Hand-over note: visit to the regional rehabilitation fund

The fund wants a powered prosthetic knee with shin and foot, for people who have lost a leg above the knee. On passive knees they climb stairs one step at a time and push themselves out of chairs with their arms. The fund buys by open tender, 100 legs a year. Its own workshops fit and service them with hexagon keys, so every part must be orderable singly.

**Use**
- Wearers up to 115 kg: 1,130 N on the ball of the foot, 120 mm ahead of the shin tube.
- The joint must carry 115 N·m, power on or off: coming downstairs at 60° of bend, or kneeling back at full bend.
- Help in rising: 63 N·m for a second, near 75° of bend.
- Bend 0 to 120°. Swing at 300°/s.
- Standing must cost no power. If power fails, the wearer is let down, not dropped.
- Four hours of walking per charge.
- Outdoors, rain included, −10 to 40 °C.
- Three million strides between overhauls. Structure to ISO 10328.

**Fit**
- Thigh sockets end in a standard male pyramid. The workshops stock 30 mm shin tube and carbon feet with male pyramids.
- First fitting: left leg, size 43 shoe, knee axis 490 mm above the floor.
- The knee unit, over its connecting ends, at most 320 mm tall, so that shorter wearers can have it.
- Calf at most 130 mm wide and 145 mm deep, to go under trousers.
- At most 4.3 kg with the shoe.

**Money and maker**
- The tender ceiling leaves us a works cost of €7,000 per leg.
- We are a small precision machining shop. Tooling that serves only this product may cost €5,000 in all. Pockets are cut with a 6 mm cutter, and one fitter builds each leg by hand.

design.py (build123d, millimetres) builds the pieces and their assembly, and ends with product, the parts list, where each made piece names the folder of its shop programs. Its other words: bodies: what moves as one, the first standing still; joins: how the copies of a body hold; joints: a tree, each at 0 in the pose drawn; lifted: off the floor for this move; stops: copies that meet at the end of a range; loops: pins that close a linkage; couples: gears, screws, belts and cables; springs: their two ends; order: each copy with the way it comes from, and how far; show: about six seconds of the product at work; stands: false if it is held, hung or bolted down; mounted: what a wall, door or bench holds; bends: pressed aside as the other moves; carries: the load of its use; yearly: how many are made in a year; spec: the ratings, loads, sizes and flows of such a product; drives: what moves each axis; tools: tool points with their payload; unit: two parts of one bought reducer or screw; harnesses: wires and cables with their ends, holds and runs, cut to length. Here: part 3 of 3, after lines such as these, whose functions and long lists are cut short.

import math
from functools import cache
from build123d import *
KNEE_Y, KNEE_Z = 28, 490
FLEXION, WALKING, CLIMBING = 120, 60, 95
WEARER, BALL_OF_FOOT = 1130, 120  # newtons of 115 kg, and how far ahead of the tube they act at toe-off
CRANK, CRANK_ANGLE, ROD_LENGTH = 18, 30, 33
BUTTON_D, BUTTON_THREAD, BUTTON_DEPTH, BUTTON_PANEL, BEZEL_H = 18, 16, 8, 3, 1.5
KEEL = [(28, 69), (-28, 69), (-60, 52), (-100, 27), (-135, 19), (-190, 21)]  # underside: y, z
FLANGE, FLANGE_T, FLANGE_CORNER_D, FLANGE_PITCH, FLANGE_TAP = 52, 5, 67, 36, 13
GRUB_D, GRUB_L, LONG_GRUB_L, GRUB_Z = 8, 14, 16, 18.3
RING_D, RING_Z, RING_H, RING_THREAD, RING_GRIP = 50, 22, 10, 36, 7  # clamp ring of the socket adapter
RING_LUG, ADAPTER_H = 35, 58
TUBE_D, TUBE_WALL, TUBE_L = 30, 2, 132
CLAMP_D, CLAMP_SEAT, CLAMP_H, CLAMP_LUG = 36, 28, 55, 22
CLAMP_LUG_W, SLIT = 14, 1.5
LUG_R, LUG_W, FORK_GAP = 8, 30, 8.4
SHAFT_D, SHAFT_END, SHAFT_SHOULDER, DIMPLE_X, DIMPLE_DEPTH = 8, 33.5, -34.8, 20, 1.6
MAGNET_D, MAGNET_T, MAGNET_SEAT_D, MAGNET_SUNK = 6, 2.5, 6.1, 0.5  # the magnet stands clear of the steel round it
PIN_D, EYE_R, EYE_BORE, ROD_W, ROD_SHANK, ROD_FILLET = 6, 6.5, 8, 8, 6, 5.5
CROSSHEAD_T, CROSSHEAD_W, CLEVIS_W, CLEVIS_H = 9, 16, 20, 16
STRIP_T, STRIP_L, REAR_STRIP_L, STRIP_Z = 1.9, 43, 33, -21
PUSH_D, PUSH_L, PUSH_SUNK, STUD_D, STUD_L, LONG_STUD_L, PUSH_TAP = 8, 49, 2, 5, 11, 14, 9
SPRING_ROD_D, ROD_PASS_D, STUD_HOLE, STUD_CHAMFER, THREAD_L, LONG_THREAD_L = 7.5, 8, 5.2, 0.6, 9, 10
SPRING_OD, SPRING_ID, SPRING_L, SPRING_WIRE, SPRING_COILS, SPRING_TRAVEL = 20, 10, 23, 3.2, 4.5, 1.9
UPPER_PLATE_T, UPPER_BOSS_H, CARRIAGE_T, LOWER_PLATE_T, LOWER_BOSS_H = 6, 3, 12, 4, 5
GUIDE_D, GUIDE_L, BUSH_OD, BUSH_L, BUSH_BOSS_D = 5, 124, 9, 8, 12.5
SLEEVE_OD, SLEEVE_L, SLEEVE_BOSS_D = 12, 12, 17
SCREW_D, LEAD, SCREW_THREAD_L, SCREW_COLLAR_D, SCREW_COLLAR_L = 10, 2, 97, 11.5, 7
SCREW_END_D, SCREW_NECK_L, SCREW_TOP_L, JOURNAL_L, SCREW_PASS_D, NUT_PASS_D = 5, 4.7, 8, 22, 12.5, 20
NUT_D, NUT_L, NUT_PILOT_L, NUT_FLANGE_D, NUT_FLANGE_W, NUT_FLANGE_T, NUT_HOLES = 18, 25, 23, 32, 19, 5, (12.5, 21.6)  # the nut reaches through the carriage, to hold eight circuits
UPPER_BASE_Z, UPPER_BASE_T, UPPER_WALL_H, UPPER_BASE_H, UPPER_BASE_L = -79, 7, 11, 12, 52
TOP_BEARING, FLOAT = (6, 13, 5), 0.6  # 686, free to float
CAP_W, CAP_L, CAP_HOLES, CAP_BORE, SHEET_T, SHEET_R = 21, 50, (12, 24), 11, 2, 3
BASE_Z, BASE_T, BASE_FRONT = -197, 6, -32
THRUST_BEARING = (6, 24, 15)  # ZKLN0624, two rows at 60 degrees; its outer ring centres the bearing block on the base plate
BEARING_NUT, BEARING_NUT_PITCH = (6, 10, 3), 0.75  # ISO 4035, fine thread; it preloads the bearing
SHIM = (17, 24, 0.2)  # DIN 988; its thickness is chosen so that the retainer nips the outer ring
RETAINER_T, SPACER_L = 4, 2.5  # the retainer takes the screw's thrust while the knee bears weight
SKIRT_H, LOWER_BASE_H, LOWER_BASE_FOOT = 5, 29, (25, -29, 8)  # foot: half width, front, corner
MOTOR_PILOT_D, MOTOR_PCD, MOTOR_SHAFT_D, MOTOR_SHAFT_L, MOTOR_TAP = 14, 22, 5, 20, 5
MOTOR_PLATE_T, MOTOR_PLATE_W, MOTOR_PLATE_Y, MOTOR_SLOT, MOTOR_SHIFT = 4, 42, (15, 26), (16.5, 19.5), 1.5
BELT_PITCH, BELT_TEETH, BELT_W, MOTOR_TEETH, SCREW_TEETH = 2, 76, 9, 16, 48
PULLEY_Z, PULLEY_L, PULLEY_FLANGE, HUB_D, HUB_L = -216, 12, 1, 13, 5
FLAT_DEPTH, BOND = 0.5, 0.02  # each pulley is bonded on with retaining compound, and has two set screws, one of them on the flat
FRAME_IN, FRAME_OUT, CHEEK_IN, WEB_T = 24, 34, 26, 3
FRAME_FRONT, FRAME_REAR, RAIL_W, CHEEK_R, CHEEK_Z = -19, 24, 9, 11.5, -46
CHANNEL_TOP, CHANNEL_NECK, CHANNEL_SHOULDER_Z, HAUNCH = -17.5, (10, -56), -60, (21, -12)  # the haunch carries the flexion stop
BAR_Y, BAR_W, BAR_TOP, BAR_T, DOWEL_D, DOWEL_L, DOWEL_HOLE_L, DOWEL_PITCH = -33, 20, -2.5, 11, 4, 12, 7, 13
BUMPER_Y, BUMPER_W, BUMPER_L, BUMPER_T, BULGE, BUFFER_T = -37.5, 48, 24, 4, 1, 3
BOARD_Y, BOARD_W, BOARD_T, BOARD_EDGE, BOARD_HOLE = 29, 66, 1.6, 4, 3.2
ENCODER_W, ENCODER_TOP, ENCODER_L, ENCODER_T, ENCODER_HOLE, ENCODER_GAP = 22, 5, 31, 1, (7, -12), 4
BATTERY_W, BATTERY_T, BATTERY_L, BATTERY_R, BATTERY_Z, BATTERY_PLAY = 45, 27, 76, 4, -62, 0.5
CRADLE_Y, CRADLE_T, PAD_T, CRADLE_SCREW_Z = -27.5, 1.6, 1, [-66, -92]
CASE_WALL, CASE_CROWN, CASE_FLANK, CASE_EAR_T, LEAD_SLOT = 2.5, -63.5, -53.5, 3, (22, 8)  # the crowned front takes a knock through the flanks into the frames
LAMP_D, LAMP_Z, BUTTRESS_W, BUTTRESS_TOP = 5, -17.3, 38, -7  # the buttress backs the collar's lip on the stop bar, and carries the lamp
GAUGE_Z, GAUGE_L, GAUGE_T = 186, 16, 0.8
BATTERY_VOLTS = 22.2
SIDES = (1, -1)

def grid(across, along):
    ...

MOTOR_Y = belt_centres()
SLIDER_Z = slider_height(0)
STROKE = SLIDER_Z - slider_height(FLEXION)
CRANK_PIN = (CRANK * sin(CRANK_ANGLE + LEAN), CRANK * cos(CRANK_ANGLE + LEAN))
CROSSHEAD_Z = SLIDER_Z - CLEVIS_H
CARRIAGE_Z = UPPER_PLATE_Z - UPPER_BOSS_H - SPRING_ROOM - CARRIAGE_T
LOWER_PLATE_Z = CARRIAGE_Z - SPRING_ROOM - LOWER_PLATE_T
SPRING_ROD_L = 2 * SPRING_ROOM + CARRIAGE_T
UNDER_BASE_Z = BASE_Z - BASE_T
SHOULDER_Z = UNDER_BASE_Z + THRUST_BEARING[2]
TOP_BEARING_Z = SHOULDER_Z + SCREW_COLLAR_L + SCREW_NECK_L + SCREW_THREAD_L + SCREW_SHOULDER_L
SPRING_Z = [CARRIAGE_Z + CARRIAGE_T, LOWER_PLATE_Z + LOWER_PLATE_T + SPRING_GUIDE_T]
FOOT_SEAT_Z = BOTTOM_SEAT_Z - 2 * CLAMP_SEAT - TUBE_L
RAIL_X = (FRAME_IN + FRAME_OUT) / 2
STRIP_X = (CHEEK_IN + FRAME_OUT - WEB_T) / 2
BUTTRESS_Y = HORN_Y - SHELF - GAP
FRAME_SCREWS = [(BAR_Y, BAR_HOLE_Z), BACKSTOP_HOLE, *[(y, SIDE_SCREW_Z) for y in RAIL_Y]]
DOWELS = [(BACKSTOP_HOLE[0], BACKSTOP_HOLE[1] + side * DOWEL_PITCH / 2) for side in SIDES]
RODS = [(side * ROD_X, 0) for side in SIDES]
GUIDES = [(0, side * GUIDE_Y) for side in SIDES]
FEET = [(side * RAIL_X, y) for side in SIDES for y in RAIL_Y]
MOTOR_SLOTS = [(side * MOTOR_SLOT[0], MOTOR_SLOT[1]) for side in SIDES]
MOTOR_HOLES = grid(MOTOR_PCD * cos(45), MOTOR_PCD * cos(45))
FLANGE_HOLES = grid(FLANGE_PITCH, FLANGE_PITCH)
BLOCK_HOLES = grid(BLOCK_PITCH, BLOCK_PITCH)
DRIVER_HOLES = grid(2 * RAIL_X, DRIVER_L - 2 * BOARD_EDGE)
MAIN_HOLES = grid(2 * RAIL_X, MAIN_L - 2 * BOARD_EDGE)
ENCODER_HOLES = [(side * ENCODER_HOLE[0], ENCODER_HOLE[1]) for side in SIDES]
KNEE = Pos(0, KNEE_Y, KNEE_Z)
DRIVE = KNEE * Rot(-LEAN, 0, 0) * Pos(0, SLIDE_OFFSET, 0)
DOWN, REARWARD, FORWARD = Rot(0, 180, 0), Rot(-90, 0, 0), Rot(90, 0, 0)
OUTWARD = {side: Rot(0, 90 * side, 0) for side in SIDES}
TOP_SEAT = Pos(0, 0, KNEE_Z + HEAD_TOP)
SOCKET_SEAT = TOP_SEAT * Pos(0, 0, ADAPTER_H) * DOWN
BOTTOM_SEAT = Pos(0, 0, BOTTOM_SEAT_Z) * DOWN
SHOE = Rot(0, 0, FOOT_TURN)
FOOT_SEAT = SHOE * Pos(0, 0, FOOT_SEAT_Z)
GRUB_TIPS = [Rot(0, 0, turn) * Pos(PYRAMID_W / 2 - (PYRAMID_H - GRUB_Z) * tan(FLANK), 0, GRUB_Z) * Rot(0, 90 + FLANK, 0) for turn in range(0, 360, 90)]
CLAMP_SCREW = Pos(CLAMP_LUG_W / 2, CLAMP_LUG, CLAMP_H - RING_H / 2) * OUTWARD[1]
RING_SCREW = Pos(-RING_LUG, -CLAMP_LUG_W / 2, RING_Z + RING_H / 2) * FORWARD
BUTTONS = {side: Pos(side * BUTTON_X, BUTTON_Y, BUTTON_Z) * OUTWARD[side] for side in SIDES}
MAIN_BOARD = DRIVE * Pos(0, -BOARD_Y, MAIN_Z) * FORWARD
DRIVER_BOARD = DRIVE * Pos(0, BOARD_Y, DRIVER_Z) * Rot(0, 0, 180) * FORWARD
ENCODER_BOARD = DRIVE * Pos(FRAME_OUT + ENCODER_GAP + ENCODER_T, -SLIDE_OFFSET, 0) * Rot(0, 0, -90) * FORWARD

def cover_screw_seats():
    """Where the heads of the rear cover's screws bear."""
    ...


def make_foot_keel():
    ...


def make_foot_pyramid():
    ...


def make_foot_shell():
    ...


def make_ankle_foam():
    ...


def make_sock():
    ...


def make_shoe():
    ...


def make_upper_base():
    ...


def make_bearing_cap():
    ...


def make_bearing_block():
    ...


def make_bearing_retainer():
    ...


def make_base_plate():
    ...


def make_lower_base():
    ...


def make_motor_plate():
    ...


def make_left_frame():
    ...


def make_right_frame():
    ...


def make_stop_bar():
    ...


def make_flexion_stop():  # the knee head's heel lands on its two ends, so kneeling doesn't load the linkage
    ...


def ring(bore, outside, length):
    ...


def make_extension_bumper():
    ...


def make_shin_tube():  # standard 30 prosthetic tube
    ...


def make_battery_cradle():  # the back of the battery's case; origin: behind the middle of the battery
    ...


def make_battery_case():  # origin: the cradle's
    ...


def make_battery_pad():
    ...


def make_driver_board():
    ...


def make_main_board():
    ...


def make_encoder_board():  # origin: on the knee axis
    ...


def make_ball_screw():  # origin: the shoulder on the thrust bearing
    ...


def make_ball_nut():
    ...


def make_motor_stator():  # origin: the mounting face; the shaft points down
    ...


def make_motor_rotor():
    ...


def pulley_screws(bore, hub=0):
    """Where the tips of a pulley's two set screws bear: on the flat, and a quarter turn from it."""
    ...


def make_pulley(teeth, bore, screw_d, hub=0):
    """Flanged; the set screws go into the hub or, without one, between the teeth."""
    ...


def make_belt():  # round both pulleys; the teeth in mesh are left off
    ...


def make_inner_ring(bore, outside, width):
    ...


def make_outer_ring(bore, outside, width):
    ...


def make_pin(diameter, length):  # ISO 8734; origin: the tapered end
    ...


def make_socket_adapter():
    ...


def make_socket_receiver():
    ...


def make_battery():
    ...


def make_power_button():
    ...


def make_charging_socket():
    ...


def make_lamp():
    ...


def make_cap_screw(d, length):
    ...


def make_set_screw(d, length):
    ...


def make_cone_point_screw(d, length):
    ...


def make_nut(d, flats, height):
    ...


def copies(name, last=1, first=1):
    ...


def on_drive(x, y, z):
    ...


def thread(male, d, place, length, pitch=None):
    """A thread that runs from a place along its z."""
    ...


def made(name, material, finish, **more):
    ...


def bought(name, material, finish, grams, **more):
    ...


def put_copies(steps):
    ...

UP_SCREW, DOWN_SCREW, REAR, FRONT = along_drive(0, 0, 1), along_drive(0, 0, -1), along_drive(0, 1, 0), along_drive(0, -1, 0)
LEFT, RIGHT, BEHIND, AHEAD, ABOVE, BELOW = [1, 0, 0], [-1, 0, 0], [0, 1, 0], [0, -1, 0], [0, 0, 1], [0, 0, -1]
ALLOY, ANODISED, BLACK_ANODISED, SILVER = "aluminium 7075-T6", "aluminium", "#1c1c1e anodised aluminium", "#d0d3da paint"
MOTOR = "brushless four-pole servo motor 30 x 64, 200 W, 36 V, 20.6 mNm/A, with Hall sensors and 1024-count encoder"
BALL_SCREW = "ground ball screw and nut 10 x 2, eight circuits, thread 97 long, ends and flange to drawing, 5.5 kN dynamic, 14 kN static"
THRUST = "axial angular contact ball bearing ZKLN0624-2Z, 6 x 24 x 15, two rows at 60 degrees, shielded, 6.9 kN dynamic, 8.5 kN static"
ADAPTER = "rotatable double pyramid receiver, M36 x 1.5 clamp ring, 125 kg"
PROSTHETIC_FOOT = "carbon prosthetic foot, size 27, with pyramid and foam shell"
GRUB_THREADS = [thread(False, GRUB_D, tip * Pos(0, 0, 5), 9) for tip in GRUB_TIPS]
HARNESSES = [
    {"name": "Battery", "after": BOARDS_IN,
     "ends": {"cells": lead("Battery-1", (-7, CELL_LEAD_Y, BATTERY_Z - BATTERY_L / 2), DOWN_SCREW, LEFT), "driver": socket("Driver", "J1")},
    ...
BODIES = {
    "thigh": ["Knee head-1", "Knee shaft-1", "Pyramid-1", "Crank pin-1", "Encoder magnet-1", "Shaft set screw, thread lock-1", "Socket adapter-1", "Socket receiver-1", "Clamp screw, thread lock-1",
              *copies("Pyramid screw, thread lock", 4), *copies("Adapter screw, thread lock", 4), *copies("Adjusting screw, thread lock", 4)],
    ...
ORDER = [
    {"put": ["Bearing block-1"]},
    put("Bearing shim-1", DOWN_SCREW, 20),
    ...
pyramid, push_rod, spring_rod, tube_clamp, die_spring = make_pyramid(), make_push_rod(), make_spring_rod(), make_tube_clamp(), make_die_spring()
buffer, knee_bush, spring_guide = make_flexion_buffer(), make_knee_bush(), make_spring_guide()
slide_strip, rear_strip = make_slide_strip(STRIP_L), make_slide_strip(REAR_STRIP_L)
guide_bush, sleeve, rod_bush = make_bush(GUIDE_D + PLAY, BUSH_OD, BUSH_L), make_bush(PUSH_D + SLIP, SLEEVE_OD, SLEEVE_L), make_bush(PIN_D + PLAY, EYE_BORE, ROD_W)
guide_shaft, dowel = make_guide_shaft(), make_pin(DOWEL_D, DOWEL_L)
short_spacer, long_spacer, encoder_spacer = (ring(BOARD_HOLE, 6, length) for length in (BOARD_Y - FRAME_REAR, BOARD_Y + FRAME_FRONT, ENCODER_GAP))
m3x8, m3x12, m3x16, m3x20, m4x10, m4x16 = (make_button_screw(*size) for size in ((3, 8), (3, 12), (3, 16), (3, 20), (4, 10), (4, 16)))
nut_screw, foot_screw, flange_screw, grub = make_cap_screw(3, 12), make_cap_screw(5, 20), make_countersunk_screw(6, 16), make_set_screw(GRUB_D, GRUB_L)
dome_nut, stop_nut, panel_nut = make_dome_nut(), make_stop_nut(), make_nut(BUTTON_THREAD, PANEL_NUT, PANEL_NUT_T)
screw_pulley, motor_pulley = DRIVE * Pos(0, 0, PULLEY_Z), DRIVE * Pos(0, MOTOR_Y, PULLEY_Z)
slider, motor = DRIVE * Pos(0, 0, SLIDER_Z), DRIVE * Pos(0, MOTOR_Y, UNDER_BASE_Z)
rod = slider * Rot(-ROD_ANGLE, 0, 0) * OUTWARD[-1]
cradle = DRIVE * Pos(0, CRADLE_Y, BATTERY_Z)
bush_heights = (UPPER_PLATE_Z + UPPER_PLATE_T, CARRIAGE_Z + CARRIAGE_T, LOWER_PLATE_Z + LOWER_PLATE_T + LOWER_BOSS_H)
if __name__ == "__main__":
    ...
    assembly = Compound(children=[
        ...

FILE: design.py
        DRIVE * Pos(0, 0, UPPER_BASE_Z) * make_upper_base(),  # Upper base-1
        DRIVE * Pos(0, 0, UPPER_BASE_Z + UPPER_BASE_T) * make_bearing_cap(),  # Bearing cap-1
        DRIVE * Pos(0, 0, BASE_Z) * make_bearing_block(),  # Bearing block-1
        DRIVE * Pos(0, 0, UNDER_BASE_Z) * make_base_plate(),  # Base plate-1
        DRIVE * Pos(0, 0, UNDER_BASE_Z - RETAINER_T) * make_bearing_retainer(),  # Bearing retainer-1
        DRIVE * Pos(0, 0, UNDER_BASE_Z) * make_lower_base(),  # Lower base-1
        DRIVE * Pos(0, 0, UNDER_BASE_Z - MOTOR_PLATE_T) * make_motor_plate(),  # Motor plate-1
        DRIVE * make_left_frame(),  # Left frame-1
        DRIVE * make_right_frame(),  # Right frame-1
        DRIVE * Pos(0, BAR_Y, BAR_TOP) * make_stop_bar(),  # Stop bar-1
        DRIVE * make_flexion_stop(),  # Flexion stop-1
        DRIVE * Pos(0, BUMPER_Y, -BUMPER_T) * make_extension_bumper(),  # Extension bumper-1
        *[DRIVE * Pos(x, y, UPPER_BASE_Z + UPPER_BASE_H) * buffer for x, y in RODS],  # Flexion buffer
        Pos(0, 0, FOOT_SEAT_Z + CLAMP_SEAT) * make_shin_tube(),  # Shin tube-1
        cradle * make_battery_cradle(),  # Battery cradle-1
        cradle * make_battery_case(),  # Battery case-1
        cradle * Pos(0, -CRADLE_T - BATTERY_T, 0) * FORWARD * make_battery_pad(),  # Battery pad-1
        DRIVER_BOARD * make_driver_board(),  # Driver board-1
        MAIN_BOARD * make_main_board(),  # Main board-1
        ENCODER_BOARD * make_encoder_board(),  # Encoder board-1
        DRIVE * Pos(0, 0, SHOULDER_Z) * make_ball_screw(),  # Ball screw-1
        DRIVE * Pos(0, 0, CARRIAGE_Z + CARRIAGE_T) * make_ball_nut(),  # Ball nut-1
        *[DRIVE * Pos(x, y, z) * die_spring for z in SPRING_Z for x, y in RODS],  # Series spring
        motor * make_motor_stator(),  # Motor stator-1
        motor * make_motor_rotor(),  # Motor rotor-1
        screw_pulley * make_pulley(SCREW_TEETH, SCREW_END_D, 4),  # Screw pulley-1
        motor_pulley * make_pulley(MOTOR_TEETH, MOTOR_SHAFT_D, 3, HUB_L),  # Motor pulley-1
        *[screw_pulley * tip * Pos(0, 0, 10) * make_set_screw(4, 10) for tip in pulley_screws(SCREW_END_D)],  # Screw pulley set screw, thread lock
        *[motor_pulley * tip * Pos(0, 0, 4) * make_set_screw(3, 4) for tip in pulley_screws(MOTOR_SHAFT_D, HUB_L)],  # Motor pulley set screw, thread lock
        DRIVE * Pos(0, 0, PULLEY_Z) * make_belt(),  # Timing belt-1
        *[DRIVE * Pos(x, y, BASE_Z) * guide_shaft for x, y in GUIDES],  # Guide shaft
        *[DRIVE * Pos(x, y, z - BUSH_L) * guide_bush for z in bush_heights for x, y in GUIDES],  # Guide bush
        *[DRIVE * Pos(x, y, UPPER_BASE_Z + UPPER_BASE_H - SLEEVE_L) * sleeve for x, y in RODS],  # Push rod sleeve
        DRIVE * Pos(0, 0, UNDER_BASE_Z) * make_inner_ring(*THRUST_BEARING),  # Thrust bearing inner ring-1
        DRIVE * Pos(0, 0, UNDER_BASE_Z) * make_outer_ring(*THRUST_BEARING),  # Thrust bearing outer ring-1
        DRIVE * Pos(0, 0, SHOULDER_Z) * ring(*SHIM),  # Bearing shim-1
        DRIVE * Pos(0, 0, TOP_BEARING_Z) * make_inner_ring(*TOP_BEARING),  # Top bearing inner ring-1
        DRIVE * Pos(0, 0, TOP_BEARING_Z) * make_outer_ring(*TOP_BEARING),  # Top bearing outer ring-1
        DRIVE * Pos(0, 0, UNDER_BASE_Z - SPACER_L) * ring(THRUST_BEARING[0] + 0.1, 11, SPACER_L),  # Bearing spacer-1
        DRIVE * Pos(0, 0, UNDER_BASE_Z - SPACER_L) * DOWN * make_nut(*BEARING_NUT),  # Bearing nut, thread lock-1
        *[KNEE * Pos(side * CHEEK_IN, 0, 0) * OUTWARD[side] * knee_bush for side in SIDES],  # Knee bush
        *[DRIVE * Pos(side * STRIP_X, FRAME_FRONT + RAIL_W, STRIP_Z) * slide_strip for side in SIDES],  # Slide strip
        *[DRIVE * Pos(side * STRIP_X, CHANNEL_NECK[0] - STRIP_T, STRIP_Z) * rear_strip for side in SIDES],  # Rear slide strip
        KNEE * Pos(SHAFT_END - MAGNET_SUNK, 0, 0) * OUTWARD[1] * ring(0, MAGNET_D, MAGNET_T),  # Encoder magnet-1
        *[rod * Pos(x, 0, -ROD_W / 2) * rod_bush for x in (0, ROD_LENGTH)],  # Rod bush
        KNEE * Pos(-LUG_W / 2, *CRANK_PIN) * OUTWARD[1] * make_pin(PIN_D, LUG_W),  # Crank pin-1
        slider * Pos(-CLEVIS_W / 2, 0, 0) * OUTWARD[1] * make_pin(PIN_D, CLEVIS_W),  # Slider pin-1
        *[DRIVE * Pos(side * (CHEEK_IN - DOWEL_L / 2), y, z) * OUTWARD[side] * dowel for side in SIDES for y, z in DOWELS],  # Dowel
        cradle * Pos(0, -CRADLE_T - BATTERY_T / 2, 0) * make_battery(),  # Battery-1
        Pos(0, 0, GAUGE_Z) * ring(TUBE_D + BOND, TUBE_D + 2 * GAUGE_T, GAUGE_L),  # Load gauge-1
        DRIVE * Pos(0, BUTTRESS_Y + 1, LAMP_Z) * FORWARD * make_lamp(),  # Lamp-1
        BUTTONS[-1] * make_power_button(),  # Power button-1
        BUTTONS[1] * make_charging_socket(),  # Charging socket-1
        *[BUTTONS[side] * Pos(0, 0, -BUTTON_PANEL) * DOWN * panel_nut for side in SIDES],  # Panel nut
        TOP_SEAT * make_socket_adapter(),  # Socket adapter-1
        SOCKET_SEAT * make_socket_receiver(),  # Socket receiver-1
        *[seat * tube_clamp for seat in (BOTTOM_SEAT, FOOT_SEAT)],  # Tube clamp
        SHOE * make_foot_keel(),  # Foot keel-1
        FOOT_SEAT * make_foot_pyramid(),  # Foot pyramid-1
        SHOE * make_foot_shell(),  # Foot shell-1
        SHOE * make_ankle_foam(),  # Ankle foam-1
        SHOE * make_sock(),  # Sock-1
        SHOE * make_shoe(),  # Shoe-1
        *[seat * Pos(x, y, FLANGE_T) * flange_screw for seat in (TOP_SEAT, BOTTOM_SEAT) for x, y in FLANGE_HOLES],  # Pyramid screw, thread lock
        *[TOP_SEAT * tip * Pos(0, 0, LONG_GRUB_L) * make_set_screw(GRUB_D, LONG_GRUB_L) for tip in GRUB_TIPS],  # Adapter screw, thread lock
        *[seat * tip * Pos(0, 0, GRUB_L) * grub for seat in (SOCKET_SEAT, BOTTOM_SEAT, FOOT_SEAT) for tip in GRUB_TIPS],  # Adjusting screw, thread lock
        *[place * make_cap_screw(5, 16) for place in (TOP_SEAT * RING_SCREW, BOTTOM_SEAT * CLAMP_SCREW, FOOT_SEAT * CLAMP_SCREW)],  # Clamp screw, thread lock
        KNEE * Pos(DIMPLE_X, SHAFT_D / 2 - DIMPLE_DEPTH + 10, 0) * REARWARD * make_cone_point_screw(4, 10),  # Shaft set screw, thread lock-1
        *[DRIVE * Pos(x, y, CROSSHEAD_Z + CROSSHEAD_T) * dome_nut for x, y in RODS],  # Dome nut, thread lock
        *[DRIVE * Pos(x, y, LOWER_PLATE_Z) * DOWN * stop_nut for x, y in RODS],  # Cage nut
        *[DRIVE * Pos(x, y, CARRIAGE_Z + CARRIAGE_T + NUT_FLANGE_T) * nut_screw for x, y in grid(*NUT_HOLES)],  # Carriage screw, thread lock
        *[DRIVE * Pos(x, y, UPPER_BASE_Z + UPPER_BASE_T + SHEET_T) * m3x8 for x, y in grid(*CAP_HOLES)],  # Cap screw, thread lock
        *[DRIVE * Pos(x, y, UNDER_BASE_Z - RETAINER_T) * DOWN * m3x16 for x, y in BLOCK_HOLES],  # Retainer screw, thread lock
        *[motor * Pos(x, y, -MOTOR_PLATE_T) * DOWN * m3x8 for x, y in MOTOR_HOLES],  # Motor screw, thread lock
        *[DRIVE * Pos(x, y, BASE_Z) * m4x10 for x, y in MOTOR_SLOTS],  # Tensioning screw, thread lock
        *[DRIVE * Pos(side * FRAME_OUT, y, z) * OUTWARD[side] * m4x16 for side in SIDES for y, z in FRAME_SCREWS],  # Frame screw, thread lock
        *[DRIVE * Pos(x, y, UNDER_BASE_Z - SKIRT_H) * DOWN * foot_screw for x, y in FEET],  # Base screw, thread lock
        *[DRIVER_BOARD * Pos(x, y) * DOWN * short_spacer for x, y in DRIVER_HOLES],  # Driver spacer
        *[DRIVER_BOARD * Pos(x, y, BOARD_T) * m3x12 for x, y in DRIVER_HOLES],  # Driver board screw, thread lock
        *[MAIN_BOARD * Pos(x, y) * DOWN * long_spacer for x, y in MAIN_HOLES],  # Main spacer
        *[MAIN_BOARD * Pos(x, y, BOARD_T) * m3x16 for x, y in MAIN_HOLES],  # Main board screw, thread lock
        *[ENCODER_BOARD * Pos(x, y, ENCODER_T) * encoder_spacer for x, y in ENCODER_HOLES],  # Encoder spacer
        *[ENCODER_BOARD * Pos(x, y) * DOWN * m3x12 for x, y in ENCODER_HOLES],  # Encoder board screw, thread lock
        *[DRIVE * Pos(side * RAIL_X, CRADLE_Y - CRADLE_T - CASE_EAR_T, z) * FORWARD * m3x20 for z in CRADLE_SCREW_Z for side in SIDES],  # Cradle screw, thread lock
        *[seat * m3x12 for seat in cover_screw_seats()[:4]],  # Cover screw, thread lock
        *[seat * m3x16 for seat in cover_screw_seats()[4:]],  # Shin cover screw, thread lock
    ])

product = {
    "name": "Powered prosthetic knee with shin and foot",
    "yearly": 100,
    "pieces": {
        **made("Calf shell", "PA12", SILVER),
        **made("Rear cover", "PA12", SILVER),
        **made("Shin cover", "PA12", SILVER),
        **made("Collar", "PA12", "#26262b paint"),
        **made("Battery case", "PA12", "black plastic"),
        **made("Battery cradle", "PA12", "black plastic"),
        **made("Knee head", ALLOY, ANODISED),
        **made("Knee shaft", "stainless steel 420", "stainless steel"),
        **made("Connecting rod", "alloy steel 42CrMo4", "nickel"),
        **made("Crosshead", ALLOY, ANODISED),
        **made("Push rod", "stainless steel 420", "stainless steel", threads=[thread(False, STUD_D, Pos(), PUSH_TAP), thread(True, STUD_D, Pos(0, 0, PUSH_L + LONG_STUD_L) * DOWN, LONG_THREAD_L)]),
        **made("Spring rod", "stainless steel 420", "stainless steel", threads=[thread(True, STUD_D, Pos(0, 0, -STUD_L), THREAD_L), thread(True, STUD_D, Pos(0, 0, SPRING_ROD_L + LONG_STUD_L) * DOWN, LONG_THREAD_L)]),
        **made("Spring guide", ALLOY, ANODISED),
        **made("Upper spring plate", ALLOY, ANODISED),
        **made("Carriage", ALLOY, ANODISED),
        **made("Lower spring plate", ALLOY, ANODISED),
        **made("Upper base", ALLOY, ANODISED),
        **made("Bearing cap", "stainless steel 304", "stainless steel"),
        **made("Bearing block", ALLOY, ANODISED),
        **made("Bearing retainer", "alloy steel 42CrMo4", "nickel"),
        **made("Base plate", ALLOY, ANODISED),
        **made("Lower base", ALLOY, ANODISED),
        **made("Motor plate", ALLOY, ANODISED),
        **made("Left frame", ALLOY, BLACK_ANODISED),
        **made("Right frame", ALLOY, BLACK_ANODISED),

        **made("Stop bar", ALLOY, BLACK_ANODISED),
        **made("Flexion stop", ALLOY, BLACK_ANODISED),
        **made("Extension bumper", "rubber NBR", "black rubber"),
        **made("Flexion buffer", "rubber NBR", "black rubber"),
        **made("Battery pad", "foam", "dark grey foam"),
        **made("Shin tube", ALLOY, BLACK_ANODISED),
        **made("Driver board", "FR4", "green"),
        **made("Main board", "FR4", "green"),
        **made("Encoder board", "FR4", "green"),
        "Pyramid": bought("four-hole male pyramid adapter, Ti-6Al-4V, tested to ISO 10328, 150 kg", "titanium grade 5", "titanium", 74),
        "Ball screw": bought(BALL_SCREW, "bearing steel", "bright steel", 71, threads=[
            thread(True, SCREW_D, Pos(0, 0, SCREW_COLLAR_L + SCREW_NECK_L), SCREW_THREAD_L, LEAD), thread(True, BEARING_NUT[0], Pos(0, 0, -JOURNAL_L), 6, BEARING_NUT_PITCH)]),
        "Ball nut": bought(BALL_SCREW, "bearing steel", "grey steel", 75, threads=[thread(False, SCREW_D, Pos(0, 0, -NUT_PILOT_L), NUT_PILOT_L + NUT_L, LEAD)]),
        "Series spring": bought("die spring JIS B 5012 extra heavy, 20 x 10, free length 25, 314 N/mm", "spring steel", "#7a4a2a paint", 27),
        "Motor stator": bought(MOTOR, "steel", "black steel", 235, threads=[thread(False, 3, Pos(x, y), MOTOR_TAP) for x, y in MOTOR_HOLES]),
        "Motor rotor": bought(MOTOR, "steel", "bright steel", 75),
        "Screw pulley": bought(f"timing pulley GT2, {SCREW_TEETH} teeth, 9 mm belt, bore {SCREW_END_D}, no hub", "aluminium 6061", "aluminium", 22, threads=[
            thread(False, 4, tip * Pos(0, 0, FLAT_DEPTH), 10.5) for tip in pulley_screws(SCREW_END_D)]),
        "Motor pulley": bought(f"timing pulley GT2, {MOTOR_TEETH} teeth, 9 mm belt, bore 5, steel, with hub", "steel", "black steel", 10, threads=[
            thread(False, 3, tip * Pos(0, 0, FLAT_DEPTH), 3.5) for tip in pulley_screws(MOTOR_SHAFT_D, HUB_L)]),
        "Timing belt": bought(f"timing belt GT2, 2 mm pitch, 9 wide, endless, {BELT_TEETH * BELT_PITCH} long, {BELT_TEETH} teeth", "rubber", "black rubber", 2, flexible=True),
        "Guide shaft": bought("hardened and ground linear shaft 5 h6 x 124", "hardened shaft steel", "chrome", 19),
        "Guide bush": bought("sintered bronze bush 5 x 9 x 8", "sintered bronze", "bronze", 2.4),
        "Push rod sleeve": bought("sintered bronze bush 8 x 12 x 12", "sintered bronze", "bronze", 5),
        "Rod bush": bought("wrapped composite bush 6 x 8 x 8", "mild steel strip with sintered bronze and PTFE lining", "tin-plated steel", 1.3),
        "Thrust bearing inner ring": bought(THRUST, "bearing steel", "bright steel", 8),
        "Thrust bearing outer ring": bought(THRUST, "bearing steel", "bright steel", 22),
        "Top bearing inner ring": {"bought": "BEARING 686"},
        "Top bearing outer ring": {"bought": "BEARING 686"},
        "Bearing shim": bought("shim ring DIN 988, 17 x 24 x 0.2", "steel", "bright steel", 0.3),
        "Bearing spacer": bought("ground bearing spacer ring 6 x 11 x 2.5", "steel", "bright steel", 1.3),
        "Knee bush": bought("flanged composite bush 8 x 10 x 9.5, bronze-backed, dry running, 250 MPa static", "bronze strip with PTFE lining", "bronze", 3),
        "Slide strip": bought("composite slide strip 5 x 1.9 x 43, bronze-backed, dry running", "bronze strip with PTFE lining", "bronze", 3),
        "Rear slide strip": bought("composite slide strip 5 x 1.9 x 33, bronze-backed, dry running", "bronze strip with PTFE lining", "bronze", 2.3),
        "Encoder magnet": bought("diametric neodymium magnet 6 x 2.5", "neodymium", "nickel", 0.5),
        "Crank pin": bought("hardened dowel pin 6 m6 x 30, steel, ISO 8734", "hardened steel", "bright steel", 6.6),
        "Slider pin": bought("hardened dowel pin 6 m6 x 20, steel, ISO 8734", "hardened steel", "bright steel", 4.4),
        "Dowel": bought("hardened dowel pin 4 m6 x 12, steel, ISO 8734", "hardened steel", "bright steel", 1.2),
        "Battery": bought("lithium-ion battery pack 6S, 22.2 V, 1.3 Ah, 25 A, with protection, balancer, thermistor and leads", "lithium cells in foil", "#23406e plastic", 195),
        "Load gauge": bought("foil strain gauge set for a 30 mm tube, two full bridges of 1 kOhm, 3.3 V, sealed, with leads", "polyimide film under silicone", "#b5762a plastic", 2),
        "Lamp": bought("green LED 5 mm, 2 V 10 mA, with leads", "epoxy", "#25d04a plastic", 0.5),
        "Power button": bought("short-stroke stainless panel push button 16 mm, 8 deep, momentary, 48 V 0.1 A, IP67, with leads", "stainless steel", "stainless steel", 9, threads=[thread(True, BUTTON_THREAD, DOWN, BUTTON_DEPTH, 1)]),
        "Charging socket": bought("magnetic charging socket 16 mm, two poles, 30 V 2 A, IP67, with cap and leads", "stainless steel", "stainless steel", 9, threads=[thread(True, BUTTON_THREAD, DOWN, BUTTON_DEPTH, 1)]),
        "Panel nut": bought("panel nut M16 x 1, 18 across flats", "stainless steel", "stainless steel", 1.5, threads=[thread(False, BUTTON_THREAD, Pos(), 2.5, 1)]),
        "Socket adapter": bought(ADAPTER, "titanium", "#5c5e68 titanium", 100, threads=[
            *GRUB_THREADS, thread(False, 5, RING_SCREW * Pos(0, 0, -CLAMP_LUG_W), 6), thread(False, RING_THREAD, Pos(0, 0, RING_Z + RING_H - RING_GRIP), RING_GRIP, 1.5)]),
        "Socket receiver": bought(ADAPTER, "titanium", "polished titanium", 90, threads=[*GRUB_THREADS, thread(True, RING_THREAD, Pos(0, 0, ADAPTER_H - RING_Z - RING_H - 0.5), RING_GRIP, 1.5)]),
        "Tube clamp": bought("prosthetic tube clamp adapter 30 mm with pyramid receiver, 125 kg", "aluminium 7075", "aluminium", 75, threads=[*GRUB_THREADS, thread(False, 5, CLAMP_SCREW * Pos(0, 0, -CLAMP_LUG_W), 6)]),
        "Foot keel": bought(PROSTHETIC_FOOT, "carbon fibre laminate", "black carbon", 220),
        "Foot pyramid": bought(PROSTHETIC_FOOT, "titanium", "titanium", 68),
        "Foot shell": bought(PROSTHETIC_FOOT, "foam", "#c9a184 foam", 230),
        "Ankle foam": bought("cosmetic foam ankle sleeve for a 30 mm tube", "foam", "#4a3430 foam", 25),
        "Sock": bought("ankle sock", "fabric", "#1b1d38 fabric", 20, prop=True),
        "Shoe": bought("laced leather shoe, size 43", "leather", "#131317 leather", 420, prop=True),
        "Pyramid screw, thread lock": {"bought": "ISO10642 M6x16"},
        "Adjusting screw, thread lock": {"bought": "ISO4026 M8x14"},
        "Adapter screw, thread lock": {"bought": "ISO4026 M8x16"},
        "Clamp screw, thread lock": {"bought": "ISO4762 M5x16"},
        "Shaft set screw, thread lock": bought("cone point set screw ISO 4027 M4 x 10", "steel", "blackened steel", 0.7, threads=[thread(True, 4, DOWN, 8)]),
        "Screw pulley set screw, thread lock": {"bought": "ISO4026 M4x10"},
        "Motor pulley set screw, thread lock": {"bought": "ISO4026 M3x4"},
        "Dome nut, thread lock": {"bought": "DIN1587 M5"},
        "Cage nut": {"bought": "ISO7040 M5"},
        "Bearing nut, thread lock": {"bought": f"ISO4035 M{BEARING_NUT[0]}x{BEARING_NUT_PITCH}"},
        "Carriage screw, thread lock": {"bought": "ISO4762 M3x12"},
        "Base screw, thread lock": {"bought": "ISO4762 M5x20"},
        "Tensioning screw, thread lock": {"bought": "ISO7380 M4x10"},
        "Frame screw, thread lock": {"bought": "ISO7380 M4x16"},
        **{name: {"bought": "ISO7380 M3x8"} for name in ("Cap screw, thread lock", "Motor screw, thread lock")},
        **{name: {"bought": "ISO7380 M3x12"} for name in ("Driver board screw, thread lock", "Encoder board screw, thread lock", "Cover screw, thread lock")},
        **{name: {"bought": "ISO7380 M3x16"} for name in ("Retainer screw, thread lock", "Main board screw, thread lock", "Shin cover screw, thread lock")},
        "Cradle screw, thread lock": {"bought": "ISO7380 M3x20"},
        "Driver spacer": bought("aluminium round spacer M3 x 5, plain, outside 6", "aluminium", "aluminium", 0.3),
        "Main spacer": bought("aluminium round spacer M3 x 10, plain, outside 6", "aluminium", "aluminium", 0.5),
        "Encoder spacer": bought("aluminium round spacer M3 x 4, plain, outside 6", "aluminium", "aluminium", 0.2),
    },
    "bodies": {**BODIES, "shin": [name for name in put_copies(ORDER) if not any(name in body for body in BODIES.values())]},
    "joins": [
        ["Crank pin-1", "Knee head-1", "press"],
        ["Slider pin-1", "Crosshead-1", "press"],
        ["Encoder magnet-1", "Knee shaft-1", "glue"],
        ["Top bearing inner ring-1", "Ball screw-1", "press"],
        *[[bush, "Connecting rod-1", "press"] for bush in copies("Rod bush", 2)],
        *[[bush, ("Upper spring plate-1", "Carriage-1", "Lower spring plate-1")[k // 2], "press"] for k, bush in enumerate(copies("Guide bush", 6))],
        *[[bush, "Upper base-1", "press"] for bush in copies("Push rod sleeve", 2)],
        *[[name, "Bearing block-1", "press"] for name in copies("Guide shaft", 2)],
        *[[pin, "Flexion stop-1", "press"] for pin in copies("Dowel", 4)],
        *[[f"{name}-{k}", frame, how] for name, how in (("Knee bush", "press"), ("Slide strip", "glue"), ("Rear slide strip", "glue")) for k, frame in enumerate(("Left frame-1", "Right frame-1"), 1)],
        ["Motor pulley-1", "Motor rotor-1", "glue"],
        ["Screw pulley-1", "Ball screw-1", "glue"],
        ["Extension bumper-1", "Stop bar-1", "glue"],
        *[[name, "Upper base-1", "glue"] for name in copies("Flexion buffer", 2)],
        *[[name, "Calf shell-1", "glue"] for name in copies("Panel nut", 2)],
        ["Load gauge-1", "Shin tube-1", "glue"],
        *[[name, "Shin tube-1", "clamp"] for name in copies("Tube clamp", 2)],
        ["Socket adapter-1", "Socket receiver-1", "clamp"],
        ["Collar-1", "Calf shell-1", "snap"],
        ["Battery pad-1", "Battery case-1", "glue"],
        ["Lamp-1", "Battery case-1", "glue"],
    ],
    "joints": [  # the wearer lifts the leg to swing it
        {"name": "knee", "type": "hinge", "on": "thigh", "moves": "shin", "at": list(KNEE.position), "axis": LEFT, "range": [0, FLEXION], "lifted": True},
        {"name": "crank pin", "type": "hinge", "on": "thigh", "moves": "rod", "at": list((KNEE * Pos(0, *CRANK_PIN)).position), "axis": LEFT},
        {"name": "cage", "type": "slide", "on": "shin", "moves": "cage", "at": on_drive(0, 0, UPPER_BASE_Z), "axis": DOWN_SCREW, "range": [0, STROKE]},
        {"name": "series springs", "type": "slide", "on": "cage", "moves": "carriage", "at": on_drive(0, 0, CARRIAGE_Z), "axis": DOWN_SCREW, "range": [-SPRING_TRAVEL, SPRING_TRAVEL]},
        {"name": "ball screw", "type": "hinge", "on": "shin", "moves": "screw", "at": on_drive(0, 0, BASE_Z), "axis": UP_SCREW},
        {"name": "motor", "type": "hinge", "on": "shin", "moves": "rotor", "at": on_drive(0, MOTOR_Y, UNDER_BASE_Z), "axis": UP_SCREW},
    ],
    "loops": [{"between": ["rod", "cage"], "at": on_drive(0, 0, SLIDER_Z), "axis": LEFT}],
    "couples": [
        # The screw follows the carriage, which moves with the cage but for the springs' travel
        {"follows": "ball screw", "drive": "cage", "ratio": 360 / LEAD, "between": ["Ball screw-1", "Ball nut-1"], "unit": True},
        {"follows": "motor", "drive": "ball screw", "between": ["Motor pulley-1", "Screw pulley-1"], "belt": "Timing belt-1"},
    ],
    "stops": [
        {"joint": "knee", "at": 0, "between": ["Knee head-1", "Extension bumper-1"]},
        {"joint": "knee", "at": FLEXION, "between": ["Knee head-1", "Flexion stop-1"]},
        {"joint": "series springs", "at": -SPRING_TRAVEL, "between": ["Carriage-1", "Spring guide-1"]},
        {"joint": "series springs", "at": SPRING_TRAVEL, "between": ["Carriage-1", "Spring guide-3"]},
    ],
    "bends": [[name, "Crosshead-1"] for name in copies("Flexion buffer", 2)],
    "springs": [
        {"copy": f"Series spring-{2 * level + k + 1}", "from": [low, on_drive(x, y, z)], "to": [high, on_drive(x, y, z + SPRING_L)]}
        for level, (z, low, high) in enumerate(zip(SPRING_Z, ("carriage", "cage"), ("cage", "carriage"))) for k, (x, y) in enumerate(RODS)
    ],
    # The motor gives 0.1 N m without end and 0.41 N m at 20 A: 3.3 kN at the nut, through 85 % efficiency. Against a load, 18 A hold 4.1 kN.
    #   flexion, degrees     0   15   30   60   77  120
    #   ratio               71   95  121  170  180   98
    #   lifts, N m          25   33   42   59   63   34
    #   holds, N m          31   41   53   74   78   43
    # The entry is for the mean ratio of 140, and its speed for the highest
    "drives": [{"joint": "knee", "by": ["Motor stator-1", "Motor rotor-1"], "rated": 11.9, "peak": 48, "speed": 340}],
    "harnesses": HARNESSES,
    "order": ORDER,
    "show": [
        *[{"move": {"knee": angle}, "seconds": 0.55} for angle in 2 * [WALKING, 0]],
        *[{"move": {"knee": angle}, "seconds": 0.8} for angle in (CLIMBING, 0)],
        *[{"move": {"knee": angle}, "seconds": 1.2} for angle in (FLEXION, 0)],
    ],
    "stands": False,
    "mounted": ["Socket receiver-1"],  # held by the wearer's thigh socket, which is left off
    "carries": [{"on": ["Foot keel-1"], "newtons": WEARER, "way": ABOVE}],  # the floor's push under a wearer of 115 kg who stands on this leg
    "tools": [{"on": "Shoe-1", "at": [0, KNEE_Y, 0], "payload_kg": 0.5}],
    # The mass is an estimate: 2.32 kg of knee, 1.1 kg of adapters, tube, shin cover and foot, 0.45 kg of shoe and sock.
    # So are the watts, which are the mean of level walking. The hours are hours of walking: a day of 2 such hours and 14 at 0.8 W takes 23 of the 29 Wh.
    "spec": {"grams": 3870, "volts": BATTERY_VOLTS, "watts": 6, "run_hours": 4, "use": "worn, outdoor", "celsius": [-10, 40], "loads": [
        {"joint": "knee", "newton_metres": 63},
        {"on": "Foot keel-1", "newtons": WEARER, "way": ABOVE, "at": list((SHOE * Pos(0, -BALL_OF_FOOT, KEEL[3][1])).position)},
    ]},
}
